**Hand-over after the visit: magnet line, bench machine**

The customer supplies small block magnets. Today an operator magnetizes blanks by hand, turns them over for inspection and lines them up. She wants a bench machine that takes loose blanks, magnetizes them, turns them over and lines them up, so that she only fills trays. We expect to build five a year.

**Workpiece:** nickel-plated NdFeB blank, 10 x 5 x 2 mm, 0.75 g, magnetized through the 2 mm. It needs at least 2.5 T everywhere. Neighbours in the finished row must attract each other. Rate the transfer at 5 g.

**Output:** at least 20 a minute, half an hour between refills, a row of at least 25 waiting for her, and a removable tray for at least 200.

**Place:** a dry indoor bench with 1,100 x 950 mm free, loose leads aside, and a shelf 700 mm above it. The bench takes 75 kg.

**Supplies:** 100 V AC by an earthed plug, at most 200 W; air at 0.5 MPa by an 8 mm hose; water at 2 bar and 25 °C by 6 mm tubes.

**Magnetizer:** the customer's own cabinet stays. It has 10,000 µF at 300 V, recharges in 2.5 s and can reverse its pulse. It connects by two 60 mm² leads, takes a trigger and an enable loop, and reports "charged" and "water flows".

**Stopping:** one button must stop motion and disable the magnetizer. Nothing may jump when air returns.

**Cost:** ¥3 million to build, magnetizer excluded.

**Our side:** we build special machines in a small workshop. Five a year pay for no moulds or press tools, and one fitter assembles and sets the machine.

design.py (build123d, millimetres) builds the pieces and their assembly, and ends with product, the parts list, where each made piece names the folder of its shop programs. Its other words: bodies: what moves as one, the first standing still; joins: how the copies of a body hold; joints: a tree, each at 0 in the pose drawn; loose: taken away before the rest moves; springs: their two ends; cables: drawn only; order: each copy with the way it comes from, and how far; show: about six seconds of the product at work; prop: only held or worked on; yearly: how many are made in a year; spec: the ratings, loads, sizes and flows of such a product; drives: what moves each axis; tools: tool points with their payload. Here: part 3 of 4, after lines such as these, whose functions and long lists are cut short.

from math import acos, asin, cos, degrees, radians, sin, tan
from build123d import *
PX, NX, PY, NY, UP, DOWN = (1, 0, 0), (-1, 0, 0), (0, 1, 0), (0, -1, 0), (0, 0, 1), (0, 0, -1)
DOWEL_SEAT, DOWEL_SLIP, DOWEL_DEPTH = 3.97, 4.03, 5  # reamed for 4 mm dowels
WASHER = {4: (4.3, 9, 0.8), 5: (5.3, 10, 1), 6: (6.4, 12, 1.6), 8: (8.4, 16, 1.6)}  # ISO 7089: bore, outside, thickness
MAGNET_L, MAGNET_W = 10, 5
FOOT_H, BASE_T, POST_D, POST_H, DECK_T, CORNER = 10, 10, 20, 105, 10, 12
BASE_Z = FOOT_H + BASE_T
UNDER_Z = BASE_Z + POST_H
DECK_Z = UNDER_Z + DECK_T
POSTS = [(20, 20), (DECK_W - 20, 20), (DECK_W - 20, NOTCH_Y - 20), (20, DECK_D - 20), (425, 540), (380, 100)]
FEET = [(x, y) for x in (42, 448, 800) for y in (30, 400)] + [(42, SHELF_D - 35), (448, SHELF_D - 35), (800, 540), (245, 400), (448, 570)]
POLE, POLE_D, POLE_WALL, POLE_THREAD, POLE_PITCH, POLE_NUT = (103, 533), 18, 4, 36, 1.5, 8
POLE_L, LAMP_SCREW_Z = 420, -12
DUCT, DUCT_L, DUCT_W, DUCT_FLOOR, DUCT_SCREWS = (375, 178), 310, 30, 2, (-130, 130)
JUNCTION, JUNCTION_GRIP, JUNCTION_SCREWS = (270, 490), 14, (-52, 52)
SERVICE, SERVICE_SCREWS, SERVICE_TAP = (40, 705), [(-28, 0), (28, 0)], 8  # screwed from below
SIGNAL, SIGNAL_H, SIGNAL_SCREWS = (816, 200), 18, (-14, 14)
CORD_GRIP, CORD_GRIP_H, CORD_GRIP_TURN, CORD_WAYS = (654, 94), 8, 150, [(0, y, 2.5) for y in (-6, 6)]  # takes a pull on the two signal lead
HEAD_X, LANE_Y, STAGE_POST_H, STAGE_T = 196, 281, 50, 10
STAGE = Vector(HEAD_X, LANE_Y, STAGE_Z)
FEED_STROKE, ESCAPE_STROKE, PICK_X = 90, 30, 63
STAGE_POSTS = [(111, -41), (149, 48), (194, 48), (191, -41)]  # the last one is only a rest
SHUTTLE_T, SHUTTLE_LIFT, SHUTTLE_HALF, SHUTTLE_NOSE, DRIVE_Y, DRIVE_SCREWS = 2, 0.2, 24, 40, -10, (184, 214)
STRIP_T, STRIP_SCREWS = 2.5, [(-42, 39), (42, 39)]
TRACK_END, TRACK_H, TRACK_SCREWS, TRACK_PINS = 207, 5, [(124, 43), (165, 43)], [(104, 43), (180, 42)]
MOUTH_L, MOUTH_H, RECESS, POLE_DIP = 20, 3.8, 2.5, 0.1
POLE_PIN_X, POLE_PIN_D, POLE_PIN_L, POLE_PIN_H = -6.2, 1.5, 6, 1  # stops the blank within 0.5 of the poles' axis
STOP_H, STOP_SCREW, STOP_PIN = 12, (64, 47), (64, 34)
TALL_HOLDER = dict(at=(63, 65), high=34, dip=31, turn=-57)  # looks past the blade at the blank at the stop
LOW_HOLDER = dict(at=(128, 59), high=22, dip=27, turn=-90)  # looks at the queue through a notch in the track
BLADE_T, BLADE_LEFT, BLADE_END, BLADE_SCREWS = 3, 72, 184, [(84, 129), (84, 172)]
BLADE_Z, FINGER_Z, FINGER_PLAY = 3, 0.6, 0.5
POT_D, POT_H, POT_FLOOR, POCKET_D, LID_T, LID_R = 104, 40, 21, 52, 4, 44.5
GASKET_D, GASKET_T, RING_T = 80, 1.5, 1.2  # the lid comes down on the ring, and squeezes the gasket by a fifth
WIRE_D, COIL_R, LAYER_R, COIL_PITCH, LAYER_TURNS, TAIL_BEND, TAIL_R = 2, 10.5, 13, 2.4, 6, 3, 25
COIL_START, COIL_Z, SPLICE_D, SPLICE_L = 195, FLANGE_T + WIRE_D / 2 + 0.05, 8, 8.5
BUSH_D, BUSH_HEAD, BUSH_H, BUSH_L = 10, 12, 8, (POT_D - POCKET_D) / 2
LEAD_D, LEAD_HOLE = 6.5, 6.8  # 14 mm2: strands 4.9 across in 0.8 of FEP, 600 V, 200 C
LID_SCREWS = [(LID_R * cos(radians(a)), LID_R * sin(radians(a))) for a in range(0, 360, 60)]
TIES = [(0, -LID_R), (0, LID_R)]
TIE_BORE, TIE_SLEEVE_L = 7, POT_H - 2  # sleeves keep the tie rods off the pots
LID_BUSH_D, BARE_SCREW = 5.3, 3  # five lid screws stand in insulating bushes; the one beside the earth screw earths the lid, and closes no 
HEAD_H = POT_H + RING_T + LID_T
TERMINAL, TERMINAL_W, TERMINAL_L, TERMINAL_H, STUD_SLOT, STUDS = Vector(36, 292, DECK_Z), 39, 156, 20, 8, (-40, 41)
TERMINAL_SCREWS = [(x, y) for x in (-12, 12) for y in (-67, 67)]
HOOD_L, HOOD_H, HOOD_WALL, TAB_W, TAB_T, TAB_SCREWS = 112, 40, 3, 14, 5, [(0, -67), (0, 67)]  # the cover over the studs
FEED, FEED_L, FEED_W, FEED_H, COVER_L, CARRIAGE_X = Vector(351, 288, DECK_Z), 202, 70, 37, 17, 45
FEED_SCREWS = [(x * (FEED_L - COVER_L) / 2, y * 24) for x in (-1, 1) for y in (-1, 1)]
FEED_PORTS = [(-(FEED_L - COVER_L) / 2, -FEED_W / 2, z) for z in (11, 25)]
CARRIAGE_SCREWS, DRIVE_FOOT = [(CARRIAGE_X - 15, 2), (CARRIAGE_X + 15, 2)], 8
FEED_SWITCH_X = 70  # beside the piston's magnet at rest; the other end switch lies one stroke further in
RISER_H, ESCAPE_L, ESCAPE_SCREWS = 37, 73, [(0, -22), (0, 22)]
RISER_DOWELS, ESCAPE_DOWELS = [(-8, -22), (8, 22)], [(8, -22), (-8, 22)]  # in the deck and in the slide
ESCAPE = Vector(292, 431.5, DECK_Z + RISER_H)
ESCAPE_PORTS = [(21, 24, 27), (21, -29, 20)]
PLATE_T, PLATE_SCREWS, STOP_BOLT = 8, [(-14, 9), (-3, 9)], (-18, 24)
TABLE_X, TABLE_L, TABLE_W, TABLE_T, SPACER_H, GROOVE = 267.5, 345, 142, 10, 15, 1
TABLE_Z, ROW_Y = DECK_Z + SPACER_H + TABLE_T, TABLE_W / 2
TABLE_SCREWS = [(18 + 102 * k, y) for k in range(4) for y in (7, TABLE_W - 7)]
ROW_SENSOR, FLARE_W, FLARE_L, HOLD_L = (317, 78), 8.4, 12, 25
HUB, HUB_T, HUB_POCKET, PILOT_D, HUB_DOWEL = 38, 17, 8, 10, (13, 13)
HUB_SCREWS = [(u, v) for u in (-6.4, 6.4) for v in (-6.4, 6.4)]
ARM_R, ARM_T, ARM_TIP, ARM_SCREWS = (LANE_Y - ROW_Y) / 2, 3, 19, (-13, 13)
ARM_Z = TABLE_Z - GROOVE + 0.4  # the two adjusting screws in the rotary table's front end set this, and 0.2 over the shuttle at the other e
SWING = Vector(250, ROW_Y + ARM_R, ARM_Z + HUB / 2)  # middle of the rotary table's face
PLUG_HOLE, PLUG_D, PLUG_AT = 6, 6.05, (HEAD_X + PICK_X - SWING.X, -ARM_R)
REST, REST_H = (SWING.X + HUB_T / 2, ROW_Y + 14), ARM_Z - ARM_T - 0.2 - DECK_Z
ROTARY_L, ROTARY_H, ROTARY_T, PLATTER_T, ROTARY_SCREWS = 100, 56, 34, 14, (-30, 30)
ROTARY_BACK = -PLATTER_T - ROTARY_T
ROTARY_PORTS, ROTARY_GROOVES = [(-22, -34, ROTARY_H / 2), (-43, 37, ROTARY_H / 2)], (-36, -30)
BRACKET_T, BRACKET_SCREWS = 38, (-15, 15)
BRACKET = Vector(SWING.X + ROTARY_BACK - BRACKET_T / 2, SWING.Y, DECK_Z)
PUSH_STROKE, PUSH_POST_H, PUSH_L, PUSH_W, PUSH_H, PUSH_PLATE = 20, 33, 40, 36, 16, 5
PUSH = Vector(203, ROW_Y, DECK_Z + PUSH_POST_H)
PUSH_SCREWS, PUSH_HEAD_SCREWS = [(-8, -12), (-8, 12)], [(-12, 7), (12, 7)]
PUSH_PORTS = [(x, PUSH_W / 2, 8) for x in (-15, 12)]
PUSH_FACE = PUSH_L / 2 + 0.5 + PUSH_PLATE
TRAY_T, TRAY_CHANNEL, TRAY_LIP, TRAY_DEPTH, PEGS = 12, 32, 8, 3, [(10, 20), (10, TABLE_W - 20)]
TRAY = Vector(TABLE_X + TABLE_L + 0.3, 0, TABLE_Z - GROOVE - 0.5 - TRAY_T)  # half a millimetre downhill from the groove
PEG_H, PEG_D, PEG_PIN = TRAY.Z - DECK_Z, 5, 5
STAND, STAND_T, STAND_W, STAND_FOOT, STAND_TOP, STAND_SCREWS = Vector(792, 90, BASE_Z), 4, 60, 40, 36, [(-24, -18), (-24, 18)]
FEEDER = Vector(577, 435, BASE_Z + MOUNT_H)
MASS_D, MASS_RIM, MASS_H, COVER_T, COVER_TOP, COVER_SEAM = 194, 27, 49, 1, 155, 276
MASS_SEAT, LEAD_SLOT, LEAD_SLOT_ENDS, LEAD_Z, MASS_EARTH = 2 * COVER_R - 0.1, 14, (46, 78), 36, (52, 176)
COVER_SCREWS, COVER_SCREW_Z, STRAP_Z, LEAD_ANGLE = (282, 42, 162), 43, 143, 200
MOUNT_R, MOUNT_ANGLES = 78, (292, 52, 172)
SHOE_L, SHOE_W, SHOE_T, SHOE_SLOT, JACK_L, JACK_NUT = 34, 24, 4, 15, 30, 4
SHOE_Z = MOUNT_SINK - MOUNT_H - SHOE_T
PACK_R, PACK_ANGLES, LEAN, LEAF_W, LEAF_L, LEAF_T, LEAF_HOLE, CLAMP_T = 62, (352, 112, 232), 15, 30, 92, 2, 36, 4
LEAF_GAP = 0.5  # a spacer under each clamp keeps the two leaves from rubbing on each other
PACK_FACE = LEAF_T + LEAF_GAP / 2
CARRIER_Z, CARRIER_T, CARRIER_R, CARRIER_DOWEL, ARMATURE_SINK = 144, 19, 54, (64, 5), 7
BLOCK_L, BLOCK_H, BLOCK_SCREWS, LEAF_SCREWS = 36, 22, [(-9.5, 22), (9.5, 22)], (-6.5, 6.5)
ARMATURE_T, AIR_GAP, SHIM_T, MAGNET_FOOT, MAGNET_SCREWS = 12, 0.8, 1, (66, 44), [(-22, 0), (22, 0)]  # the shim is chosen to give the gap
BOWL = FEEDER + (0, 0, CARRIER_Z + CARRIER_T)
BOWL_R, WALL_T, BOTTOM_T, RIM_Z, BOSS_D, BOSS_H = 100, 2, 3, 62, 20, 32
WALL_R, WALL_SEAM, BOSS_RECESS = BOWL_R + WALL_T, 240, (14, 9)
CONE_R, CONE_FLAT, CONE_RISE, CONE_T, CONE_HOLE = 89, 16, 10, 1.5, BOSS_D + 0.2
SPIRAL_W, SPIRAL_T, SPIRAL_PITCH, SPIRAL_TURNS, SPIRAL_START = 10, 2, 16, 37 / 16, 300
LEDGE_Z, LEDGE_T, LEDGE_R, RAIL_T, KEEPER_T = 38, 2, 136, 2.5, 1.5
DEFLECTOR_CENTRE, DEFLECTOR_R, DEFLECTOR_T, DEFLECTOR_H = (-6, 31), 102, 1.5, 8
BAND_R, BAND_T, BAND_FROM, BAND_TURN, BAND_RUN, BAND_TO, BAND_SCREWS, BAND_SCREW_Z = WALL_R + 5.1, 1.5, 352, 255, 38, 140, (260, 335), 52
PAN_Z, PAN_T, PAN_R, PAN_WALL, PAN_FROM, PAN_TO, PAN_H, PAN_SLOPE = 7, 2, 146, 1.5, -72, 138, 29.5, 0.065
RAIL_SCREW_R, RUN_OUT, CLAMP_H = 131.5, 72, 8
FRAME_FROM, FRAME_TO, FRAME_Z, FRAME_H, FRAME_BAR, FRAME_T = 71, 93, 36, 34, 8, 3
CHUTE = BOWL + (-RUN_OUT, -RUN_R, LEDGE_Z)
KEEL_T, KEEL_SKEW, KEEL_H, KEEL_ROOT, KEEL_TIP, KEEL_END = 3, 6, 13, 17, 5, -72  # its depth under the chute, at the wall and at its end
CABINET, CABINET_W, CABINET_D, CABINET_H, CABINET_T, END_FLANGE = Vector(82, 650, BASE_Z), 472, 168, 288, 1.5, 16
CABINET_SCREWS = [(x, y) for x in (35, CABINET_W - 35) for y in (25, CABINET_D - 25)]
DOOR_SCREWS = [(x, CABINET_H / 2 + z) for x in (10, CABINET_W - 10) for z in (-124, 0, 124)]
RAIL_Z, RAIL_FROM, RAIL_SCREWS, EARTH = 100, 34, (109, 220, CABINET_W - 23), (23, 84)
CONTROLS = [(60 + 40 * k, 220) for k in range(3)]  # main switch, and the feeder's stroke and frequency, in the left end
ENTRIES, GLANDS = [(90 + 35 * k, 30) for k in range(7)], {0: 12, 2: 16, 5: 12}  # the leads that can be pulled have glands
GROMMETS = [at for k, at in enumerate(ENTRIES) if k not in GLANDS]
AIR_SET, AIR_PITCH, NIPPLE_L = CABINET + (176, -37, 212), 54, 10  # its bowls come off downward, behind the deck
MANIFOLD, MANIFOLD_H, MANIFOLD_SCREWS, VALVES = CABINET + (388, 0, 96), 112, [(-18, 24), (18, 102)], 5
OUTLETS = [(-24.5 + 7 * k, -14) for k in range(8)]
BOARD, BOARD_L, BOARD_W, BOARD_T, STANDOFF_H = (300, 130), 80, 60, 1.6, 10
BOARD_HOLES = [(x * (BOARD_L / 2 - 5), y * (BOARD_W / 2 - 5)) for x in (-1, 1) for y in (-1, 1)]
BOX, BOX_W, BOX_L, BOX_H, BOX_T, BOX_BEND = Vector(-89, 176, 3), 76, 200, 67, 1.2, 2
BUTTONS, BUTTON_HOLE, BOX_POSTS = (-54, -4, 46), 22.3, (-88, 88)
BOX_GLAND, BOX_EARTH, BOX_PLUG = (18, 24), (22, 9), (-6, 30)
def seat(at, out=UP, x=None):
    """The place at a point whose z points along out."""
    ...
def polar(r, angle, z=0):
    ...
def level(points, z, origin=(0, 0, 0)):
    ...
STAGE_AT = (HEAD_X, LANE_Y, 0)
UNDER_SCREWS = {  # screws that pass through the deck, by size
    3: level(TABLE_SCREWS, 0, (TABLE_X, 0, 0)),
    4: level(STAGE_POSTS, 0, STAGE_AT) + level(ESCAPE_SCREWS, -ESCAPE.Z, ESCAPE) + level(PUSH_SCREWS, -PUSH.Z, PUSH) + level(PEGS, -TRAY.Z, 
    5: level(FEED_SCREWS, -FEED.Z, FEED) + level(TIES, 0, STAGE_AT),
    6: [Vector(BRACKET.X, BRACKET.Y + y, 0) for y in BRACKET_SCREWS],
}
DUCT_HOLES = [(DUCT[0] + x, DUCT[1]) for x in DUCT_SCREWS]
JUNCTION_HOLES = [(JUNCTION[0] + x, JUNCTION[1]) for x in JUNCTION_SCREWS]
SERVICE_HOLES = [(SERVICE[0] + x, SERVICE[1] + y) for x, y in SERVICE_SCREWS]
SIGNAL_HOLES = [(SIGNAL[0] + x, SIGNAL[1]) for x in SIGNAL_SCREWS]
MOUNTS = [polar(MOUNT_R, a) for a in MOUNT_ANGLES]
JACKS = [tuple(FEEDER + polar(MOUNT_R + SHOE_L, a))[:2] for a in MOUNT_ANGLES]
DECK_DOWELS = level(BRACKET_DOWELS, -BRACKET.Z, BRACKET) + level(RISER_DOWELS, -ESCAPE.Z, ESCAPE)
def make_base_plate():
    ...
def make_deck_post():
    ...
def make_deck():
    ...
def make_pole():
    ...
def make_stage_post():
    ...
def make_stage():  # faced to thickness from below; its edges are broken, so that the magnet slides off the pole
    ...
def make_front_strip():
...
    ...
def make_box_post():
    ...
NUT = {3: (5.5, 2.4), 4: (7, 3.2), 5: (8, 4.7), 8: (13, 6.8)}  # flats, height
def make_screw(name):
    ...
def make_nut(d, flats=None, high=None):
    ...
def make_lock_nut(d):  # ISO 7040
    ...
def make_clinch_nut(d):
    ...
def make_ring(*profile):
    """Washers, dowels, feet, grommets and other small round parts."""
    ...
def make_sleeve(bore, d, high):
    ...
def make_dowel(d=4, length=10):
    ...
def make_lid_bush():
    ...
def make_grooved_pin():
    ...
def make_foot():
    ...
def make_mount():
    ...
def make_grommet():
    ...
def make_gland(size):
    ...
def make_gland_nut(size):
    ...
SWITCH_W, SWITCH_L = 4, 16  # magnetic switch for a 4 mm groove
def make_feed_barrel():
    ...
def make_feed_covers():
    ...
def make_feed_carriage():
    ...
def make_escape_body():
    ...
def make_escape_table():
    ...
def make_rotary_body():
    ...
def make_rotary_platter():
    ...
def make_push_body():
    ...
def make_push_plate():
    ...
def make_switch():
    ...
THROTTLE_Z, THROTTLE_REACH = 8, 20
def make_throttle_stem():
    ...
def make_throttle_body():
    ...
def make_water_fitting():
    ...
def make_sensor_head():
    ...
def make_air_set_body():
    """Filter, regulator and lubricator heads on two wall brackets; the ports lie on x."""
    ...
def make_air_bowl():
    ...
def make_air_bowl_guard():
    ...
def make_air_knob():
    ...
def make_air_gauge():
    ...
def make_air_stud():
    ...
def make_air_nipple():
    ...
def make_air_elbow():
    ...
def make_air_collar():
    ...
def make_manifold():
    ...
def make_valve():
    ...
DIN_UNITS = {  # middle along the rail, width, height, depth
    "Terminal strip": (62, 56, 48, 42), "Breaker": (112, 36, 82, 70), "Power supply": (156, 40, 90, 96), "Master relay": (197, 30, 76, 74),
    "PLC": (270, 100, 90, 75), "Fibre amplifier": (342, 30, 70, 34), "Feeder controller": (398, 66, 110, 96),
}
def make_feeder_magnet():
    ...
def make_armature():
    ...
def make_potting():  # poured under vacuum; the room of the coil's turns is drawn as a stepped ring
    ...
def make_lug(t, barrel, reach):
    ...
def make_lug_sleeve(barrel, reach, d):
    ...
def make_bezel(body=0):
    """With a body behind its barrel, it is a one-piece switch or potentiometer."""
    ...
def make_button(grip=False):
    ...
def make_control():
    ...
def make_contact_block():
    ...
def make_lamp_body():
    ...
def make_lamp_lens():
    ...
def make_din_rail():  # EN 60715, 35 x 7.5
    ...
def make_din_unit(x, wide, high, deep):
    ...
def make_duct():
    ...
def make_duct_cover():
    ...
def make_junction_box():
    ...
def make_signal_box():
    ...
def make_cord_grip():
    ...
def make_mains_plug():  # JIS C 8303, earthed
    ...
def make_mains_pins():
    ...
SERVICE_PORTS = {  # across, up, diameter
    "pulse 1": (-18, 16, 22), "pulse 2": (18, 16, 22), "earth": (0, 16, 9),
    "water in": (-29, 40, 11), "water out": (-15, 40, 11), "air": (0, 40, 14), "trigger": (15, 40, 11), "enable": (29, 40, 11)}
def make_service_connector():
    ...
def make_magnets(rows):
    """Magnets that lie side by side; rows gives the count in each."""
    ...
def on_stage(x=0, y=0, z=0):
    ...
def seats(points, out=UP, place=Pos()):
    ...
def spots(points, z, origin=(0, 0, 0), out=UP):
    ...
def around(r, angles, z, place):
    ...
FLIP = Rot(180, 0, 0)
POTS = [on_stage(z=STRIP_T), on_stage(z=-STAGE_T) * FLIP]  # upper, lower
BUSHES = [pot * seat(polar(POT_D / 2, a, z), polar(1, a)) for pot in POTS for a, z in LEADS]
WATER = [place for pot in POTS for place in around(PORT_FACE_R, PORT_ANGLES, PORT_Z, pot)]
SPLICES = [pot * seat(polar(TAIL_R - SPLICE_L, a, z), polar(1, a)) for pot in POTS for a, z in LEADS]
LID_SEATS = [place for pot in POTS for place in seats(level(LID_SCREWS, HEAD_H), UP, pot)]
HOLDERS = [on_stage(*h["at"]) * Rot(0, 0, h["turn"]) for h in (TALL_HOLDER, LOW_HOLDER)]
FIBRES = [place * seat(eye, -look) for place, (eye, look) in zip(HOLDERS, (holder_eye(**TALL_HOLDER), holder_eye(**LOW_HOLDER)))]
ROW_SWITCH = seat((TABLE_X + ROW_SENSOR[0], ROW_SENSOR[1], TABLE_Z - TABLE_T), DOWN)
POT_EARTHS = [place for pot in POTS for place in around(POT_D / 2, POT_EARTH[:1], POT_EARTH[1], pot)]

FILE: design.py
THROTTLES = (  # two for each actuator; z along the stem, x along the tube
    [seat(ESCAPE + p, PX, DOWN) for p in ESCAPE_PORTS] + [seat(FEED + p, NY, PX) for p in FEED_PORTS]
    + [seat(SWING + p, UP, polar(1, a)) for p, a in zip(ROTARY_PORTS, (185, 245))] + [seat(PUSH + p, PY, DOWN) for p in PUSH_PORTS])
SWITCHES = (
    [seat(ESCAPE + (21, y, 7), PX, way) for y, way in ((-14, PY), (12, NY))]
    + [seat(FEED + (FEED_SWITCH_X - travel, FEED_W / 2 - 3, 9), PY, NX) for travel in (FEED_STROKE, 0)]
    + [seat(SWING + (x, y, ROTARY_H / 2), UP, NY) for x, y in zip(ROTARY_GROOVES, (-41, -20))]
    + [seat(PUSH + (x, y, PUSH_H), UP, way) for x, y, way in ((-9, 5, NX), (9, -5, PX))])
STUD_AT = [TERMINAL + (0, y, TERMINAL_H + WASHER[8][2]) for y in STUDS]
CORD_GRIP_AT = Pos(*CORD_GRIP, BASE_Z) * Rot(0, 0, CORD_GRIP_TURN)
NUT_H, COIL_LUG, PULSE_LUG = NUT[8][1], dict(t=1.5, barrel=7, reach=36), dict(t=2.5, barrel=14, reach=48)
COIL_LUGS = [Pos(p + (0, 0, NUT_H)) * Rot(0, 0, a) for p, a in zip(STUD_AT, (30, -40))]
PULSE_LUGS = [Pos(p + (0, 0, 2 * NUT_H + COIL_LUG["t"])) * Rot(0, 0, a) for p, a in zip(STUD_AT, (140, 200))]
STUD_NUTS = [0, NUT_H + COIL_LUG["t"], 2 * NUT_H + COIL_LUG["t"] + PULSE_LUG["t"]]
AIR_IN = seat(AIR_SET - (AIR_PITCH + 22, 0, 0), NX, UP)
ELBOWS = [AIR_IN * Pos(0, 0, NIPPLE_L), seat(MANIFOLD + (0, -12, MANIFOLD_H), UP, polar(1, 192))]
AIR_OUT = seat(AIR_SET + (AIR_PITCH + 22, 0, 0), PX)
VALVE_AT = [MANIFOLD + (0, -24, MANIFOLD_H - 30 - 18 * k) for k in range(VALVES)]
INSIDE = CABINET + (0, CABINET_T, 0)
BOARD_AT = CABINET + (*BOARD, STANDOFF_H)
BOWL_AT, FEEDER_AT = Pos(BOWL), Pos(FEEDER)
LEDGE_AT = BOWL_AT * Pos(0, 0, LEDGE_Z)
KEEPER_AT = LEDGE_AT * Pos(0, 0, RAIL_T)
LAMP_Z = UNDER_Z - POLE_NUT - 4 + POLE_L
BUTTONS_AT = [Pos(BOX + (0, y, BOX_H)) for y in BUTTONS]
BOX_GLAND_AT = seat(BOX + (BOX_GLAND[0], BOX_L / 2, BOX_GLAND[1]), PY)
GLANDS_AT = {k: seat(CABINET + (ENTRIES[k][0], 0, ENTRIES[k][1]), NY) for k in GLANDS}
DRIVE_GLAND_AT = around(MASS_SEAT / 2, [LEAD_ANGLE], LEAD_Z, FEEDER_AT)[0]
DRIVE_EARTH_AT = FEEDER_AT * Pos(polar(*MASS_EARTH, MASS_H))
CONTROLS_AT, CONTROL_BODY = seats([CABINET + (0, y, z) for y, z in CONTROLS], NX), 22
MAINS_PLUG = seat((800, -105, 13.5), polar(1, 120), polar(1, 210))
BOX_EARTH_AT = seat(BOX + (BOX_EARTH[0], -BOX_L / 2, BOX_EARTH[1]), NY)
EARTHS = [seat(INSIDE + (EARTH[0], 0, EARTH[1]), PY), BOX_EARTH_AT * Pos(0, 0, -BOX_T) * FLIP]
FRAME_BOLT_AT = around(PAN_R + PAN_WALL + FRAME_T, [FRAME_FROM + 2], FRAME_Z + FRAME_H - 5, BOWL_AT)[0]

# Tie rods, jack studs, and screws that go into metal on the bowl, its drive and the moving links are set with medium thread-locker.
SCREWS = {  # name: standard part, and where its copies sit
    "Foot screw": ("ISO4762 M4x12", spots(FEET, FOOT_H - 2.8, out=DOWN)),
    "Base screw": ("ISO10642 M6x25", spots(POSTS, FOOT_H, out=DOWN)),
    "Deck screw": ("ISO10642 M6x25", spots(POSTS, DECK_Z)),
    "Cabinet screw": ("ISO10642 M5x16", spots(CABINET_SCREWS, -BASE_T, CABINET, DOWN)),
    "Stand screw": ("ISO7380 M5x12", spots(STAND_SCREWS, STAND_T, STAND)),
    "Connector screw": ("ISO10642 M5x16", spots(SERVICE_HOLES, FOOT_H, out=DOWN)),
    "Cord grip screw": ("ISO4762 M4x16", spots([CORD_GRIP], BASE_Z + CORD_GRIP_H)),
    "Signal box screw": ("ISO4762 M4x25", spots(SIGNAL_HOLES, BASE_Z + SIGNAL_H)),
    "Stage post screw": ("ISO4762 M4x20", spots(STAGE_POSTS, UNDER_Z, STAGE_AT, DOWN)),
    "Stage screw": ("ISO10642 M4x20", spots(STAGE_POSTS[:3], 0, STAGE)),
    "Feed screw": ("ISO4762 M5x16", spots(FEED_SCREWS, -DECK_T, FEED, DOWN)),
    "Carriage screw": ("ISO4762 M4x14", spots(CARRIAGE_SCREWS, FEED_H + DRIVE_FOOT, FEED)),
    "Shuttle screw": ("ISO7380 M3x8", spots([(x, DRIVE_Y) for x in DRIVE_SCREWS], SHUTTLE_LIFT + SHUTTLE_T, STAGE)),
    "Strip screw": ("ISO7380 M3x10", spots([(x, s * y) for x, y in STRIP_SCREWS for s in (-1, 1)], STRIP_T, STAGE)),
    "Track screw": ("ISO10642 M3x12", spots(TRACK_SCREWS, TRACK_H, STAGE)),
    "Stop block screw": ("ISO4762 M3x16", spots([STOP_SCREW], STOP_H - 3.2, STAGE)),
    "Holder screw": ("ISO4762 M3x16", spots([TALL_HOLDER["at"], LOW_HOLDER["at"]], -STAGE_T, STAGE, DOWN)),
    "Catch screw": ("ISO4026 M3x8", spots([(PICK_X, 0)], -STAGE_T, STAGE, DOWN)),
    "Riser screw": ("ISO4762 M4x55", spots(ESCAPE_SCREWS, UNDER_Z - ESCAPE.Z, ESCAPE, DOWN)),
    "Blade screw": ("ISO10642 M3x8", spots(BLADE_SCREWS, BLADE_Z + BLADE_T, STAGE)),
    "Stop plate screw": ("ISO4762 M3x14", seats([ESCAPE + (x, ESCAPE_L / 2 + PLATE_T, z) for x, z in PLATE_SCREWS], PY)),
    "Stop screw": ("ISO4762 M5x30", seats([(ESCAPE.X + STOP_BOLT[0], LANE_Y + BLADE_END + 30, ESCAPE.Z + STOP_BOLT[1])], PY)),
    "Lid screw": ("ISO4762 M4x12", [place * Pos(0, 0, WASHER[4][2]) for place in LID_SEATS]),
    "Pot earth screw": ("ISO7380 M4x8", [place * Pos(0, 0, 0.5) for place in POT_EARTHS]),
    "Tie rod": ("ROD M5x132", spots(TIES, STRIP_T + HEAD_H + 7.5, STAGE)),
    "Terminal screw": ("ISO10642 M4x30", spots(TERMINAL_SCREWS, TERMINAL_H, TERMINAL)),
    "Terminal cover screw": ("ISO7380 M4x12", spots(TAB_SCREWS, TERMINAL_H + TAB_T, TERMINAL)),
    "Terminal stud": ("ISO4017 M8x40", [seat(TERMINAL + (0, y, STUD_SLOT), DOWN, PY) for y in STUDS]),
    "Lamp screw": ("ISO4026 M4x6", around(15, [90], LAMP_SCREW_Z, Pos(*POLE, LAMP_Z))),
    "Bracket screw": ("ISO4762 M6x25", seats([p + (0, 0, UNDER_Z - WASHER[6][2]) for p in UNDER_SCREWS[6]], DOWN)),
    "Rotary screw": ("ISO4762 M5x50", seats([SWING + (ROTARY_BACK - BRACKET_T, y, 0) for y in ROTARY_SCREWS], NX)),
    "Hub screw": ("ISO4762 M4x16", seats([SWING + (HUB_T - HUB_POCKET, *s) for s in HUB_SCREWS], PX)),
    "Arm screw": ("ISO10642 M3x8", spots([(HUB_T / 2, y) for y in ARM_SCREWS], -HUB / 2 - ARM_T, SWING, DOWN)),
    "Pusher post screw": ("ISO4762 M4x65", spots(PUSH_SCREWS, PUSH_H, PUSH)),
    "Pusher screw": ("ISO4762 M3x12", seats([PUSH + (PUSH_FACE + 7.5, *s) for s in PUSH_HEAD_SCREWS], PX)),
    "Table screw": ("ISO10642 M3x40", spots(TABLE_SCREWS, TABLE_Z, (TABLE_X, 0, 0))),
    "Hold-down screw": (f"ISO4026 M5x{HOLD_L}", seats([(TABLE_X + 0.5, ROW_Y, TABLE_Z - TABLE_T / 2)], NX)),
    "Rest screw": ("ISO4762 M4x16", spots([REST], UNDER_Z, out=DOWN)),
    "Peg screw": ("ISO4762 M4x16", spots(PEGS, UNDER_Z - TRAY.Z, TRAY, DOWN)),
    "Duct screw": ("ISO7380 M3x8", spots(DUCT_HOLES, UNDER_Z - DUCT_FLOOR, out=DOWN)),
    "Junction screw": ("ISO4762 M3x20", spots(JUNCTION_HOLES, UNDER_Z - JUNCTION_GRIP, out=DOWN)),
    "Jack stud": (f"ISO4026 M8x{JACK_L}", spots(JACKS, FOOT_H + JACK_L)),
    "Drive earth screw": ("ISO7380 M4x8", [DRIVE_EARTH_AT * Pos(0, 0, 0.5)]),
    "Mount screw": ("ISO4762 M6x45", seats([m + (0, 0, MASS_H) for m in MOUNTS], UP, FEEDER_AT)),
    "Electromagnet screw": ("ISO4762 M6x60", spots(MAGNET_SCREWS, 0, FEEDER, DOWN)),
    "Armature screw": ("ISO4762 M6x20", spots(MAGNET_SCREWS, -ARMATURE_SINK, BOWL)),
    "Block screw": ("ISO4762 M5x30", [FEEDER_AT * place * Pos(*s, BLOCK_H) for place in BLOCKS for s in BLOCK_SCREWS]),
    "Spring screw": ("ISO4762 M6x16", [FEEDER_AT * end * LEANING * seat((x, -PACK_FACE - CLAMP_T, -LEAF_HOLE), NY) for end in PACK_ENDS for x in LEAF_SCREWS]),
    "Cover screw": ("ISO7380 M4x8", around(MASS_D / 2, COVER_SCREWS, COVER_SCREW_Z, FEEDER_AT)),
    "Seam screw": ("ISO4762 M4x6", around(MASS_D / 2, COVER_SCREWS[:1], STRAP_Z, FEEDER_AT)),
    "Bowl bolt": ("ISO4762 M8x40", seats([BOWL + (0, 0, BOTTOM_T + BOSS_H - BOSS_RECESS[1])])),
    "Band screw": ("ISO4762 M5x16", around(BAND_R + BAND_T, BAND_SCREWS, BAND_SCREW_Z, BOWL_AT)),
    "Keeper screw": ("ISO4762 M3x14", seats([p + (0, 0, KEEPER_T + CLAMP_H) for p in KEEPER_SCREWS], UP, KEEPER_AT)),
    "Wiper screw": ("ISO4762 M3x6", seats([p + (0, 0, KEEPER_T) for p in WIPER_SCREWS], UP, KEEPER_AT)),
    "Wiper grip": ("ISO4762 M4x16", seats([WIPER_BOLT], DOWN, KEEPER_AT)),
    "Tooling screw": ("ISO4762 M4x16", [FRAME_BOLT_AT * Pos(0, 0, 10)]),
    "Chute screw": ("ISO7380 M3x5", [Pos(CHUTE) * place * Pos(0, 0, RAIL_T + KEEPER_T) for place in CHUTE_SCREWS]),
    "Air set screw": ("ISO4762 M4x12", seats([CABINET + (x, -4, z) for x, z in WALL_SCREWS[:4]], NY)),
    "Wall screw": ("ISO7380 M4x8", seats([CABINET + (x, 0, z) for x, z in WALL_SCREWS[4:]], NY)),
    "Manifold screw": ("ISO4762 M4x8", seats([MANIFOLD + (x, CABINET_T, z) for x, z in MANIFOLD_SCREWS], PY)),
    "Board screw": ("ISO4762 M3x6", spots(BOARD_HOLES, BOARD_T, BOARD_AT)),

    "Door screw": ("ISO7380 M3x6", seats([CABINET + (x, CABINET_D + CABINET_T, z) for x, z in DOOR_SCREWS], PY)),
    "Box base screw": ("ISO7380 M4x8", spots([(0, y) for y in BOX_POSTS], 0, BOX, DOWN)),
    "Box lid screw": ("ISO7380 M4x8", spots([(0, y) for y in BOX_POSTS], BOX_H, BOX)),
    "Box earth screw": ("ISO7380 M4x8", [BOX_EARTH_AT]),
}
NUTS = {
    "Tie rod nut": (5, spots(TIES, UNDER_Z - 1, STAGE_AT, DOWN)),
    "Stop nut": (5, seats([ESCAPE + (STOP_BOLT[0], ESCAPE_L / 2 + PLATE_T, STOP_BOLT[1])], PY)),
    "Stud nut": (8, [Pos(p + (0, 0, z)) for z in STUD_NUTS for p in STUD_AT]),
    "Pusher post nut": (4, spots(PUSH_SCREWS, UNDER_Z - PUSH.Z, PUSH, DOWN)),
    "Table nut": (3, spots(TABLE_SCREWS, UNDER_Z, (TABLE_X, 0, 0), DOWN)),
    "Tooling nut": (4, [KEEPER_AT * Pos(WIPER_BOLT + (0, 0, KEEPER_T)), FRAME_BOLT_AT]),
    "Band nut": (5, [place * FLIP for place in around(BOWL_R - 0.1, BAND_SCREWS, BAND_SCREW_Z, BOWL_AT)]),
    "Jack nut": (8, spots(JACKS, FEEDER.Z + SHOE_Z - JACK_NUT) + spots(JACKS, FEEDER.Z + SHOE_Z + SHOE_T + WASHER[8][2])),
    "Wall nut": (4, seats([INSIDE + (x, 1 if z == RAIL_Z else 0, z) for x, z in WALL_SCREWS[:-1]], PY)),
    "Earth nut": (4, [place * Pos(0, 0, 0.5) for place in EARTHS]),
}
NUT_KINDS, STEEL_SCREWS = {"Band nut": 10511, "Jack nut": 4035}, ("Catch screw", "Hold-down screw", "Spring screw")  # the spring screws are class 12.9
PATCHED_SCREWS = ("Catch screw", "Hold-down screw")  # they tighten on nothing; a polyamide patch to DIN 267-28 keeps them at their depth
DOOR_NUTS = seats([CABINET + (x, CABINET_D - CABINET_T, z) for x, z in DOOR_SCREWS], NY)


def copies(shape, places):
    return [place * shape for place in places]


def screws(name):
    return copies(make_screw(SCREWS[name][0]), SCREWS[name][1])


def nuts(name):
    d, places = NUTS[name]
    return copies(make_lock_nut(d) if name == "Band nut" else make_nut(d, NUT[d][0], JACK_NUT) if name == "Jack nut" else make_nut(d), places)


def din_unit(name):
    return Pos(INSIDE + (DIN_UNITS[name][0], 0, RAIL_Z)) * make_din_unit(*DIN_UNITS[name])


if __name__ == "__main__":
    assembly = Compound(children=[
        Pos(0, 0, FOOT_H) * make_base_plate(),  # Base plate-1
        *copies(make_foot(), spots(FEET, FOOT_H)),  # Foot
        *copies(make_deck_post(), spots(POSTS, BASE_Z)),  # Deck post
        Pos(0, 0, UNDER_Z) * make_deck(),  # Deck-1
        Pos(*SERVICE, BASE_Z) * make_service_connector(),  # Service connector-1
        Pos(*SIGNAL, BASE_Z) * make_signal_box(),  # Signal box-1
        CORD_GRIP_AT * make_cord_grip(),  # Cord grip-1
        MAINS_PLUG * make_mains_plug(),  # Mains plug-1
        MAINS_PLUG * make_mains_pins(),  # Mains pins-1
        Pos(*DUCT, UNDER_Z) * make_duct(),  # Duct-1
        Pos(*DUCT, UNDER_Z) * make_duct_cover(),  # Duct cover-1
        Pos(*JUNCTION, UNDER_Z) * make_junction_box(),  # Junction box-1
        Pos(*POLE, LAMP_Z - POLE_L) * make_pole(),  # Pole-1
        *copies(make_nut(POLE_D, 24, POLE_NUT), [Pos(*POLE, DECK_Z), Pos(*POLE, UNDER_Z) * FLIP]),  # Pole nut
        Pos(*POLE, LAMP_Z) * make_lamp_body(),  # Lamp body-1
        Pos(*POLE, LAMP_Z + 40) * make_lamp_lens(),  # Green lens-1
        Pos(*POLE, LAMP_Z + 70) * make_lamp_lens(),  # Red lens-1
        *copies(make_stage_post(), spots(STAGE_POSTS, DECK_Z, STAGE_AT)),  # Stage post
        on_stage() * make_stage(),  # Stage-1
        on_stage() * Rot(0, 0, 180) * make_front_strip(),  # Front strip-1
        on_stage() * make_rear_strip(),  # Rear strip-1
        on_stage() * make_track(),  # Track-1
        on_stage() * make_stop_block(),  # Stop block-1
        *copies(make_grooved_pin(), spots(TRACK_PINS + [STOP_PIN], -6, STAGE)),  # Stage pin
        HOLDERS[0] * make_tall_holder(),  # Tall holder-1
        HOLDERS[1] * make_low_holder(),  # Low holder-1
        *copies(make_sensor_head(), FIBRES),  # Fibre head
        ROW_SWITCH * make_sensor_head(),  # Row switch-1
        Pos(FEED) * make_feed_barrel(),  # Feed barrel-1
        Pos(FEED) * make_feed_covers(),  # Feed covers-1
        Pos(FEED) * make_feed_carriage(),  # Feed carriage-1
        Pos(FEED + (CARRIAGE_X, 0, FEED_H)) * make_drive_block(),  # Drive block-1
        on_stage(z=SHUTTLE_LIFT) * make_shuttle(),  # Shuttle-1
        Pos(ESCAPE - (0, 0, RISER_H)) * make_riser(),  # Riser-1
        Pos(ESCAPE) * make_escape_body(),  # Escapement body-1
        Pos(ESCAPE) * make_escape_table(),  # Escapement table-1
        Pos(ESCAPE + (0, ESCAPE_L / 2, 0)) * make_stop_plate(),  # Stop plate-1
        on_stage() * make_blade(),  # Blade-1
        *copies(make_coil_pot(), POTS),  # Coil pot
        POTS[0] * make_upper_core(),  # Upper core-1
        POTS[1] * make_lower_core(),  # Lower core-1
        POTS[1] * Pos(POLE_PIN_X, 0, POLE_DIP - STAGE_T - POLE_PIN_H) * make_dowel(POLE_PIN_D, POLE_PIN_L),  # Pole pin-1
        *copies(make_bobbin(), POTS),  # Bobbin
        *copies(make_coil(), [pot * Rot(0, 0, COIL_START) for pot in POTS]),  # Coil
        *copies(make_sleeve(WIRE_D, SPLICE_D, SPLICE_L), SPLICES),  # Splice
        *copies(make_potting(), POTS),  # Potting
        *copies(make_lead_bush(), BUSHES),  # Lead bush
        *copies(make_water_fitting(), WATER),  # Water fitting
        *copies(make_gasket(), [pot * Pos(0, 0, POT_H) for pot in POTS]),  # Gasket
        *copies(make_lid_ring(), [pot * Pos(0, 0, POT_H) for pot in POTS]),  # Lid ring
        *copies(make_pot_lid(), [pot * Pos(0, 0, POT_H + RING_T) for pot in POTS]),  # Pot lid
        *copies(make_lid_bush(), [place for k, place in enumerate(LID_SEATS) if k % len(LID_SCREWS) != BARE_SCREW]),  # Lid bush
        *copies(make_sleeve(*WASHER[4]), LID_SEATS[BARE_SCREW::len(LID_SCREWS)]),  # Lid washer
        *copies(make_sleeve(5.3, TIE_BORE - 0.1, TIE_SLEEVE_L), [place for pot in POTS for place in seats(level(TIES, POT_H), DOWN, pot)]),  # Tie sleeve
        *copies(make_pot_spacer(), spots(TIES, DECK_Z, STAGE_AT)),  # Pot spacer
        *copies(make_tie_nut(), spots(TIES, STRIP_T + HEAD_H, STAGE)),  # Tie nut
        *copies(make_sleeve(*WASHER[5]), spots(TIES, UNDER_Z, STAGE_AT, DOWN)),  # Tie washer
        *copies(make_sleeve(*WASHER[6]), seats([p + (0, 0, UNDER_Z) for p in UNDER_SCREWS[6]], DOWN)),  # Bracket washer
        *copies(make_sleeve(*WASHER[8]), seats([TERMINAL + (0, y, z) for z in (STUD_SLOT, TERMINAL_H) for y in STUDS])),  # Stud washer
        *copies(make_sleeve(4.3, 8, 0.5), EARTHS + POT_EARTHS + [DRIVE_EARTH_AT]),  # Earth washer
        Pos(TERMINAL) * make_terminal_block(),  # Terminal block-1
        Pos(TERMINAL + (0, 0, TERMINAL_H)) * make_terminal_cover(),  # Terminal cover-1
        *copies(make_lug(**COIL_LUG), COIL_LUGS),  # Coil lug
        *copies(make_lug_sleeve(COIL_LUG["barrel"], COIL_LUG["reach"], 14), COIL_LUGS),  # Coil lug sleeve
        *copies(make_lug(**PULSE_LUG), PULSE_LUGS),  # Pulse lug
        PULSE_LUGS[0] * make_lug_sleeve(PULSE_LUG["barrel"], PULSE_LUG["reach"], 23),  # Red sleeve-1
        PULSE_LUGS[1] * make_lug_sleeve(PULSE_LUG["barrel"], PULSE_LUG["reach"], 23),  # Black sleeve-1
        Pos(BRACKET) * make_swing_bracket(),  # Swing bracket-1
        *copies(make_dowel(), seats([v + (0, 0, DECK_Z - DOWEL_DEPTH) for v in DECK_DOWELS]) + spots(ESCAPE_DOWELS, -DOWEL_DEPTH, ESCAPE)),  # Station dowel
        Pos(SWING) * make_rotary_body(),  # Rotary body-1
        Pos(SWING) * make_rotary_platter(),  # Rotary platter-1
        seat(SWING + (-5, *HUB_DOWEL), PX) * make_dowel(),  # Hub dowel-1
        Pos(SWING) * make_hub(),  # Hub-1
        Pos(SWING - (0, 0, HUB / 2 + ARM_T)) * make_arm(),  # Arm-1
        Pos(SWING + (*PLUG_AT, -HUB / 2 - ARM_T)) * make_arm_plug(),  # Arm plug-1
        Pos(*REST, DECK_Z) * make_arm_rest(),  # Arm rest-1
        *copies(make_pusher_post(), spots(PUSH_SCREWS, -PUSH_POST_H, PUSH)),  # Pusher post
        Pos(PUSH) * make_push_body(),  # Pusher body-1
        Pos(PUSH) * make_push_plate(),  # Pusher plate-1
        Pos(PUSH + (PUSH_FACE, 0, 0)) * make_pusher(),  # Pusher-1
        *copies(make_throttle_stem(), THROTTLES),  # Throttle stem
        *copies(make_throttle_body(), THROTTLES),  # Throttle body
        *copies(make_switch(), SWITCHES[0:2]),  # Escapement switch
        *copies(make_switch(), SWITCHES[2:4]),  # Feed switch
        *copies(make_switch(), SWITCHES[4:6]),  # Rotary switch
        *copies(make_switch(), SWITCHES[6:8]),  # Pusher switch
        *copies(make_table_spacer(), spots(TABLE_SCREWS, DECK_Z, (TABLE_X, 0, 0))),  # Table spacer
        Pos(TABLE_X, 0, TABLE_Z) * make_table(),  # Table-1
        *copies(make_tray_peg(), spots(PEGS, -PEG_H, TRAY)),  # Tray peg
        Pos(STAND) * make_tray_stand(),  # Tray stand-1
        Pos(TRAY) * make_tray(),  # Tray-1
        Pos(TRAY + (26, TRAY_LIP + 7, TRAY_T - TRAY_DEPTH)) * make_magnets((16, 16, 16, 6)),  # Front batch-1
        Pos(TRAY + (29, TABLE_W - TRAY_LIP - 21, TRAY_T - TRAY_DEPTH)) * make_magnets((6, 16, 16, 16)),  # Rear batch-1
        on_stage(FEED_STROKE) * make_magnets((1,)),  # Blank-1
        on_stage(FEED_STROKE + MAGNET_L + 0.1, ESCAPE_STROKE) * make_magnets((11,)),  # Queue-1
        Pos(HEAD_X + PICK_X, ROW_Y, ARM_Z) * make_magnets((1,)),  # Magnet-1
        *copies(make_mount_shoe(), [FEEDER_AT * Rot(0, 0, a) * Pos(MOUNT_R, 0, SHOE_Z) for a in MOUNT_ANGLES]),  # Mount shoe
        *copies(make_sleeve(*WASHER[8]), spots(JACKS, FEEDER.Z + SHOE_Z + SHOE_T)),  # Jack washer
        *copies(make_mount(), seats([m + (0, 0, SHOE_Z + SHOE_T) for m in MOUNTS], UP, FEEDER_AT)),  # Rubber mount
        FEEDER_AT * make_counter_mass(),  # Counter mass-1
        FEEDER_AT * Pos(0, 0, MASS_H) * make_magnet_shim(),  # Magnet shim-1
        FEEDER_AT * Pos(0, 0, MASS_H + SHIM_T) * make_feeder_magnet(),  # Electromagnet-1
        FEEDER_AT * Pos(0, 0, CARRIER_Z) * make_armature(),  # Armature-1
        *copies(make_spring_block(), [FEEDER_AT * place for place in BLOCKS]),  # Spring block
        *copies(make_leaf_spring(), [FEEDER_AT * pack * LEANING * seat((0, y, 0), PY, PX) for y in (-PACK_FACE, LEAF_GAP / 2) for pack in PACKS]),  # Leaf spring
        *copies(make_spring_spacer(), [FEEDER_AT * end * LEANING * seat((0, LEAF_GAP / 2, -LEAF_HOLE), NY, PX) for end in PACK_ENDS]),  # Spring spacer
        *copies(make_spring_clamp(), [FEEDER_AT * end * LEANING * seat((0, -PACK_FACE, -LEAF_HOLE), NY, PX) for end in PACK_ENDS]),  # Spring clamp
        FEEDER_AT * Pos(0, 0, CARRIER_Z) * make_carrier(),  # Carrier-1
        *copies(make_dowel(), seats([v - (0, 0, 7) for v in BOWL_DOWELS], UP, BOWL_AT)),  # Bowl dowel
        FEEDER_AT * make_drive_cover(),  # Drive cover-1
        FEEDER_AT * make_cover_strap(),  # Cover strap-1
        BOWL_AT * make_bowl_bottom(),  # Bowl bottom-1
        BOWL_AT * Pos(0, 0, BOTTOM_T) * make_bowl_boss(),  # Bowl boss-1
        BOWL_AT * Pos(0, 0, BOTTOM_T + CONE_RISE) * FLIP * make_bowl_cone(),  # Bowl cone-1
        BOWL_AT * make_bowl_wall(),  # Bowl wall-1
        BOWL_AT * Pos(0, 0, BOTTOM_T - SPIRAL_T / 2) * Rot(0, 0, SPIRAL_START) * make_spiral(),  # Spiral-1
        BOWL_AT * Pos(0, 0, PAN_Z) * make_pan(),  # Pan-1
        BOWL_AT * Pos(0, 0, PAN_Z) * make_pan_wall(),  # Pan wall-1
        BOWL_AT * Pos(0, 0, PAN_Z + PAN_T) * make_scoop(),  # Scoop-1
        BOWL_AT * Rot(0, 0, PAN_FROM) * seat((WALL_R + 0.05, PAN_WALL, PAN_Z + PAN_T), NY, PX) * make_pan_end(),  # Pan end-1
        BOWL_AT * Pos(0, 0, FRAME_Z) * make_tooling_frame(),  # Tooling frame-1
        LEDGE_AT * make_ledge(),  # Ledge-1
        BOWL_AT * Pos(*DEFLECTOR_CENTRE) * make_deflector(),  # Deflector-1
        LEDGE_AT * make_outer_rail(),  # Outer rail-1
        LEDGE_AT * make_inner_rail(),  # Inner rail-1
        BOWL_AT * make_band(),  # Band-1
        *copies(make_sleeve(5.3, 8, 5), around(WALL_R, BAND_SCREWS, BAND_SCREW_Z, BOWL_AT)),  # Band spacer
        KEEPER_AT * make_keeper(),  # Keeper-1
        *copies(make_keeper_clamp(), [KEEPER_AT * place * Pos(0, 0, KEEPER_T) for place in KEEPER_CLAMPS]),  # Keeper clamp
        KEEPER_AT * make_wiper(),  # Wiper-1
        Pos(CHUTE) * make_chute_floor(),  # Chute floor-1
        Pos(CHUTE) * make_chute_front_rail(),  # Chute front rail-1
        Pos(CHUTE) * make_chute_rear_rail(),  # Chute rear rail-1
        Pos(CHUTE) * make_chute_cover(),  # Chute cover-1
        LEDGE_AT * Rot(0, 0, KEEL_SKEW) * seat((0, -WALL_R, -LEDGE_T), NY, PX) * make_chute_keel(),  # Chute keel-1
        Pos(CABINET) * make_cabinet(),  # Cabinet-1
        Pos(CABINET + (CABINET_W, 0, CABINET_H / 2)) * Rot(0, 180, 0) * make_cabinet_end(),  # Cabinet end-1
        Pos(CABINET + (0, 0, CABINET_H / 2)) * make_control_end(),  # Control end-1
        CONTROLS_AT[0] * make_control(),  # Main switch-1
        *copies(make_control(), CONTROLS_AT[1:]),  # Feeder dial
        seat(CABINET + (0, CABINET_D + CABINET_T, 0), NY, PX) * make_cabinet_door(),  # Cabinet door-1
        *copies(make_clinch_nut(5), spots(CABINET_SCREWS, CABINET_T, CABINET)),  # Clinch nut
        *copies(make_clinch_nut(3), DOOR_NUTS),  # Door clinch nut
        *copies(make_sleeve(3, STANDOFF_HOLE, STANDOFF_H), spots(STANDOFFS, 0, CABINET)),  # Standoff
        *copies(make_grommet(), seats([CABINET + (x, 0, z) for x, z in GROMMETS], PY)),  # Grommet
        Pos(BOARD_AT) * make_valve_board(),  # Valve board-1
        Pos(INSIDE + (0, 0, RAIL_Z)) * make_din_rail(),  # Mounting rail-1
        din_unit("Terminal strip"),  # Terminal strip-1
        din_unit("Breaker"),  # Breaker-1
        din_unit("Power supply"),  # Power supply-1
        din_unit("Master relay"),  # Master relay-1
        din_unit("PLC"),  # PLC-1
        din_unit("Fibre amplifier"),  # Fibre amplifier-1
        din_unit("Feeder controller"),  # Feeder controller-1
        Pos(AIR_SET) * make_air_set_body(),  # Air set body-1
        *copies(make_air_bowl(), spots([(-AIR_PITCH, 0), (AIR_PITCH, 0)], -28, AIR_SET)),  # Air bowl
        *copies(make_air_bowl_guard(), spots([(-AIR_PITCH, 0), (AIR_PITCH, 0)], -28, AIR_SET)),  # Air bowl guard
        AIR_IN * make_air_nipple(),  # Inlet nipple-1
        Pos(AIR_SET - (0, 0, 34)) * make_air_knob(),  # Regulator knob-1
        seat(AIR_SET + (0, -20, -5), NY, PX) * make_air_gauge(),  # Gauge-1
        *copies(make_air_stud(), ELBOWS),  # Elbow stud
        *copies(make_air_elbow(), ELBOWS),  # Elbow body
        AIR_OUT * make_air_stud(),  # Outlet stud-1
        AIR_OUT * make_air_collar(),  # Outlet collar-1
        Pos(MANIFOLD) * make_manifold(),  # Manifold-1
        *copies(make_valve(), seats(VALVE_AT)),  # Valve
        Pos(BOX) * make_box_base(),  # Box base-1
        Pos(BOX) * make_box_lid(),  # Box lid-1
        *copies(make_box_post(), spots([(0, y) for y in BOX_POSTS], BOX_T, BOX)),  # Box post
        *copies(make_ring((0, -3), (4.2, -3), (5, 0), (0, 0)), spots([(x, y) for x in (-26, 26) for y in (-85, 85)], 0, BOX)),  # Box foot
        BUTTONS_AT[0] * make_bezel(),  # Stop bezel-1
        BUTTONS_AT[1] * make_bezel(),  # Start bezel-1
        BUTTONS_AT[2] * make_bezel(),  # Selector bezel-1
        *copies(make_nut(BUTTON_HOLE - 0.3, 26, 5), [place * Pos(0, 0, -BOX_T) * FLIP for place in BUTTONS_AT] + [place * Pos(0, 0, -CABINET_T) * FLIP for place in CONTROLS_AT]),  # Bezel nut
        *copies(make_contact_block(), BUTTONS_AT),  # Contact block
        BUTTONS_AT[0] * make_button(),  # Stop button-1
        BUTTONS_AT[1] * make_button(),  # Start button-1
        BUTTONS_AT[2] * Rot(0, 0, 30) * make_button(grip=True),  # Selector-1
        seat(BOX + (BOX_PLUG[0], -BOX_L / 2, BOX_PLUG[1]), NY) * make_ring((0, 0.6), (11, 0.6), (11, 0), (10, 0), (10, -BOX_T), (10.4, -BOX_T), (9.6, -4), (8.8, -4), (8.8, -0.4), (0, -0.4)),  # Hole plug-1
        *copies(make_gland(12), [BOX_GLAND_AT, GLANDS_AT[0], GLANDS_AT[5], DRIVE_GLAND_AT]),  # Gland
        *copies(make_gland_nut(12), [BOX_GLAND_AT * Pos(0, 0, -BOX_T) * FLIP, *[GLANDS_AT[k] * Pos(0, 0, -CABINET_T) * FLIP for k in (0, 5)]]),  # Gland nut
        GLANDS_AT[2] * make_gland(16),  # Mains gland-1
        GLANDS_AT[2] * Pos(0, 0, -CABINET_T) * FLIP * make_gland_nut(16),  # Mains gland nut-1
        *screws("Foot screw"),  # Foot screw
        *screws("Base screw"),  # Base screw
        *screws("Deck screw"),  # Deck screw
        *screws("Cabinet screw"),  # Cabinet screw
        *screws("Stand screw"),  # Stand screw
        *screws("Connector screw"),  # Connector screw
        *screws("Cord grip screw"),  # Cord grip screw
        *screws("Signal box screw"),  # Signal box screw
        *screws("Stage post screw"),  # Stage post screw
        *screws("Stage screw"),  # Stage screw
        *screws("Feed screw"),  # Feed screw
        *screws("Carriage screw"),  # Carriage screw
        *screws("Shuttle screw"),  # Shuttle screw
        *screws("Strip screw"),  # Strip screw
        *screws("Track screw"),  # Track screw
        *screws("Stop block screw"),  # Stop block screw
        *screws("Holder screw"),  # Holder screw
        *screws("Catch screw"),  # Catch screw
        *screws("Riser screw"),  # Riser screw
        *screws("Blade screw"),  # Blade screw
        *screws("Stop plate screw"),  # Stop plate screw
        *screws("Stop screw"),  # Stop screw
        *screws("Lid screw"),  # Lid screw
        *screws("Pot earth screw"),  # Pot earth screw
        *screws("Tie rod"),  # Tie rod
        *screws("Terminal screw"),  # Terminal screw
        *screws("Terminal cover screw"),  # Terminal cover screw
        *screws("Terminal stud"),  # Terminal stud
        *screws("Lamp screw"),  # Lamp screw
        *screws("Bracket screw"),  # Bracket screw
        *screws("Rotary screw"),  # Rotary screw
        *screws("Hub screw"),  # Hub screw
        *screws("Arm screw"),  # Arm screw
        *screws("Pusher post screw"),  # Pusher post screw
        *screws("Pusher screw"),  # Pusher screw
        *screws("Table screw"),  # Table screw
        *screws("Hold-down screw"),  # Hold-down screw
        *screws("Rest screw"),  # Rest screw
        *screws("Peg screw"),  # Peg screw
        *screws("Duct screw"),  # Duct screw
        *screws("Junction screw"),  # Junction screw
        *screws("Mount screw"),  # Mount screw
        *screws("Electromagnet screw"),  # Electromagnet screw
        *screws("Armature screw"),  # Armature screw
        *screws("Block screw"),  # Block screw
        *screws("Spring screw"),  # Spring screw
        *screws("Cover screw"),  # Cover screw
        *screws("Seam screw"),  # Seam screw
        *screws("Bowl bolt"),  # Bowl bolt
        *screws("Band screw"),  # Band screw
        *screws("Keeper screw"),  # Keeper screw
        *screws("Wiper screw"),  # Wiper screw
        *screws("Wiper grip"),  # Wiper grip
        *screws("Tooling screw"),  # Tooling screw
        *screws("Chute screw"),  # Chute screw
        *screws("Air set screw"),  # Air set screw
        *screws("Wall screw"),  # Wall screw
        *screws("Manifold screw"),  # Manifold screw
        *screws("Board screw"),  # Board screw
        *screws("Door screw"),  # Door screw
        *screws("Box base screw"),  # Box base screw
        *screws("Box lid screw"),  # Box lid screw
        *screws("Box earth screw"),  # Box earth screw
        *nuts("Tie rod nut"),  # Tie rod nut
        *nuts("Stop nut"),  # Stop nut
        *nuts("Stud nut"),  # Stud nut
        *nuts("Pusher post nut"),  # Pusher post nut
        *nuts("Table nut"),  # Table nut
        *nuts("Tooling nut"),  # Tooling nut
        *nuts("Band nut"),  # Band nut
        *nuts("Jack nut"),  # Jack nut
        *screws("Jack stud"),  # Jack stud
        *screws("Drive earth screw"),  # Drive earth screw
        *nuts("Wall nut"),  # Wall nut
        *nuts("Earth nut"),  # Earth nut
    ])


# Cables and tubes


def run(d, finish, *points, bend=None):
    """A cable that goes straight from point to point and rounds each corner."""
    points, bend = [Vector(p) for p in points], bend or 4 * d
    points = [p for k, p in enumerate(points) if k in (0, len(points) - 1) or (p - points[k - 1]).cross(points[k + 1] - p).length > 0.01]
    legs = [b - a for a, b in zip(points, points[1:])]
    ways = [leg.normalized() for leg in legs]
    turns = [0, *[acos(min(1, a.dot(b))) for a, b in zip(ways, ways[1:])], 0]
    need = [tan(t / 2) for t in turns]
    fits = [leg.length / max(a + b, 1e-6) for leg, a, b in zip(legs, need, need[1:])]
    through = [(points[0], ways[0])]
    for k in range(1, len(points) - 1):
        r = min(bend, fits[k - 1], fits[k])
        inward, t = (ways[k] - ways[k - 1]).normalized(), r * need[k]
        middle = points[k] + inward * (r / cos(turns[k] / 2) - r)
        through += [(points[k] - ways[k - 1] * t, ways[k - 1]), (middle, (ways[k - 1] + ways[k]).normalized()), (points[k] + ways[k] * t, ways[k])]
    through.append((points[-1], ways[-1]))
    through = [b for a, b in zip([None] + through, through) if a is None or (b[0] - a[0]).length > 0.5]
    return {"d": d, "finish": finish, "through": [["frame", [round(v, 2) for v in p], [round(v, 3) for v in way]] for p, way in through]}


def mouth(place, at, way, lead):
    """The end of a cable in a fitting, and a point that much further out."""
    return (place * Pos(at)).position, (place * Pos(Vector(at) + Vector(way) * lead)).position

def air_tube(k, lead, *points):
    """From throttle k through the deck, under it, and up into the manifold."""
    outlet, (x, y, z) = MANIFOLD + (*OUTLETS[k], 0), points[-1]
    return run(4, BLACK, *mouth(THROTTLES[k], (THROTTLE_REACH, 0, THROTTLE_Z), PX, lead), *points, (x, outlet.Y, z), (outlet.X, outlet.Y, z), outlet,
        bend=16 if k != 5 else 24)


def switch_lead(k, lead, *points):
    plug = Vector(JUNCTION[0] - 42 + 12 * (7 - k), JUNCTION[1] - 25, UNDER_Z - 8)
    return run(2.6, PALE if k > 3 else BLACK, *mouth(SWITCHES[k], (SWITCH_L / 2 - 2.5, 0, 3), UP, lead), *points, plug - (0, 14, 0), plug, bend=12)


def service(port, lead):
    x, z, _ = SERVICE_PORTS[port]
    end = Vector(SERVICE[0] + x, SERVICE[1] - 34, BASE_Z + z)
    return end - (0, lead, 0), end


def grommet(k, dx, dz, before, after):
    x, z = ENTRIES[k]
    return CABINET + (x + dx, -before, z + dz), CABINET + (x + dx, after, z + dz)


def terminal(name, dx, depth, side, lead):
    """The way into a unit on the rail from below (side -1) or above."""
    x, _, high, _ = DIN_UNITS[name]
    end = INSIDE + (x + dx, depth, RAIL_Z + side * high / 2)
    return end + (0, 0, side * lead), end


def bush(k, lead):
    return mouth(BUSHES[k], (0, 0, TAIL_R - POT_D / 2), UP, POT_D / 2 - TAIL_R + BUSH_H + lead)


def lug(place, size, lead):
    return mouth(place, (size["reach"], 0, size["barrel"] / 2), PX, lead)


def water(k, lead):
    return mouth(WATER[k], (0, 0, 16), UP, lead)


def on_board(x, y, lead, plug=8):
    end = BOARD_AT + (x, y, BOARD_T + plug)
    return end + (0, 0, lead), end


def button_wire(place, y, k):
    """From the gland along the box's floor and up into a contact block."""
    end, low = (place * Pos(-10, y, -52)).position, BOX.Z + 4
    return run(1.6, "blue plastic", *mouth(BOX_GLAND_AT, (0, 0, -8), DOWN, 8), (BOX.X + 8 + 2 * k, BOX.Y + 70, low), (BOX.X + 8 + 2 * k, end.Y, low),
        (end.X, end.Y, low), end)


def link(d, finish, a, b, lead):
    """A short lead over the top of two units on the rail."""
    start, end = terminal(*a, 1, 1), terminal(*b, 1, 1)
    top = max(start[1].Z, end[1].Z) + lead
    return run(d, finish, start[1], (start[1].X, start[1].Y, top), (end[1].X, end[1].Y, top), end[1])


def control_lead(d, finish, k, dz, to):
    """From the back of a control in the cabinet's end, over the rail and down into a unit."""
    start, end = (CONTROLS_AT[k] * Pos(0, 0, -18 - CONTROL_BODY)).position + (0, 0, dz), terminal(*to, 1, 1)[1]
    return run(d, finish, start, (end.X, start.Y, start.Z), end + (0, 0, 25), end)


def cable_tie(plane, long, wide):
    """A nylon tie round two cables that lie side by side; it is drawn as a cord."""
    loop = [(0, -1), (1, -1), (1, 1), (-1, 1), (-1, -1), (0, -1)]
    return run(2, PALE, *[plane.from_local_coords((x * long / 2, y * wide / 2)) for x, y in loop], bend=wide / 2)


BLACK, PALE, GREY, EARTH_WIRE = "black rubber", "#e6e4d2 plastic", "grey plastic", "#6fae2c plastic"
DUCT_Z = UNDER_Z - 16
# Rails. 100 V AC, 3 A: plug > mains lead > gland > terminal strip > main switch > 5 A breaker > 24 V supply, and through the master relay > feeder controller > electromagnet (1 A).
#   Earth: terminal strip > stud on the cabinet, which is bolted to the base; the leads of button box and bowl drive have a core to an earth screw.
#   Each pot has an earth screw, and a lead to the magnetizer's earth. Earth leads are drawn without their ring lugs
# 24 V DC, 2.5 A, from the supply: PLC (0.2 A), two-channel fibre amplifier, the row switch, eight end switches (junction box > trunk lead > PLC inputs), signal lamp (PLC outputs),
#   and through the master relay and the valve board's 1 A fuse the five valve coils (65 mA each; PLC outputs > valve board > valve lead).
#   The board's supply lead ends in a JST VH plug, the valve leads in two-way and the PLC's lead in a six-way JST XH.
# Stop: the red button (NC) drops the self-holding master relay; the green one (NO) sets it. Its other three contacts feed the valves and dump valve, the feeder,
#   and the enable lead: with that loop open the magnetizer drops its charger and trigger supply and dumps its capacitors, whatever the PLC does.
# Pulse, 10,000 uF at 300 V, 5.7 kA for about 1 ms, from the magnetizer in its own cabinet: service connector > stud 2 > lower coil > link > upper coil > stud 1.
#   The link joins the coils' inner layers, so that their fields add: 3.2 T in the blank's middle, 2.9 T at its corners. Every 2.5 s: 80 A rms, 45 W a coil, 10 W a metre of lead.
#   The PLC fires it through the trigger lead, and reverses it for each blank, so that neighbours in the row attract. The studs are live during the pulse, under a screwed cover.
#   Two leads from the signal box bring its "charged" and "water flows" contacts to PLC inputs.
# Air, 0.5 MPa: connector > air set > manifold (soft-start dump valve, four 5/2 valves) > throttles.
#   After a stop the throttles have no air to brake with: the valve fills through its needle, so that the axes creep home, and opens fully at half pressure.
# Water: connector > upper jacket > lower jacket > connector.
CABLES = [
    air_tube(0, 14, (332, 431, 146), (332, 431, 99)),
    air_tube(1, 12, (326, 419, 142), (326, 419, 94)),
    air_tube(2, 20, (304, 218, 140), (312, 185, 140), (312, 122, 141), (312, 122, 89)),
    air_tube(3, 14, (306, 224, 143), (317, 185, 142), (317, 122, 143), (317, 122, 84)),
    air_tube(4, 22, (183, 112, 208), (183, 112, 160), (183, 112, 79)),
    air_tube(5, 22, (177, 140, 216), (178, 110, 202), (178, 108, 160), (178, 108, 74)),
    air_tube(6, 20, (190, 99, 110), (190, 99, 69)),
    air_tube(7, 20, (215, 97, 110), (215, 97, 64)),
    switch_lead(0, 14, (336, 424, 150), (336, 424, 104), (312, 440, 104)),
    switch_lead(1, 14, (329, 427, 150), (329, 427, 100), (300, 436, 100)),
    switch_lead(2, 14, (316, 390, 140), (328, 420, 146), (328, 420, 92), (288, 432, 92)),
    switch_lead(3, 22, (350, 372, 138), (338, 420, 146), (338, 420, 86), (276, 428, 86)),
    switch_lead(4, 17, (210, 108, 212), (204, 108, 170), (204, 108, 104), (206, 230, 104), (264, 400, 117)),
    switch_lead(5, 10, (220, 128, 221), (214, 112, 200), (209, 112, 170), (209, 112, 100), (210, 230, 100), (252, 400, 117)),
    switch_lead(6, 20, (198.5, 107, 207), (198.5, 107, 170), (246, 110, 145), (310, 116, 145), (310, 116, 108), (202, 140, 108), (202, 230, 108), (240, 400, 117)),
    switch_lead(7, 24, (201.5, 107, 211), (201.5, 107, 172), (246, 107, 148), (314, 114, 147), (314, 114, 112), (198, 136, 112), (198, 230, 112), (228, 400, 117)),
    run(6, GREY, (JUNCTION[0], JUNCTION[1] + 27, UNDER_Z - 8), (JUNCTION[0], 545, UNDER_Z - 8), *grommet(4, -2, 0, 40, 37.5), *terminal("PLC", 0, 36, -1, 28)),
    run(2.2, BLACK, *mouth(FIBRES[0], (0, 0, 5), UP, 8), (262, 372, 225), (262, 380, 150), (322, 384, 140), (324, 425, 146), (324, 425, 50),
        *grommet(4, 2.8, 2.6, 40, 20), CABINET + (335, 25, 34), *terminal("Fibre amplifier", -10, 14, -1, 14)),
    run(2.2, BLACK, *mouth(FIBRES[1], (0, 0, 5), UP, 8), (330, 372, 200), (331, 416, 150), (331, 416, 46), *grommet(4, 3.8, 0, 40, 24), CABINET + (339, 30, 30),
        *terminal("Fibre amplifier", 0, 14, -1, 14)),
    run(3, BLACK, *mouth(ROW_SWITCH, (0, 0, 5), UP, 103), (400, 240, 42), *grommet(4, 2.8, -2.6, 60, 28), CABINET + (313, 40, 26),
        *terminal("PLC", 45, 46, -1, 14)),  # three cores
    run(LEAD_D, BLACK, *bush(2, 21), *lug(COIL_LUGS[1], COIL_LUG, 16)[::-1], bend=30),
    run(LEAD_D, BLACK, *bush(1, 47), (52, 236, 205), (80, 196, 182), (122, 226, 176), (96, 262, 148), *bush(3, 45)[::-1], bend=45),
    run(LEAD_D, BLACK, *bush(0, 21), *lug(COIL_LUGS[0], COIL_LUG, 18)[::-1], bend=30),
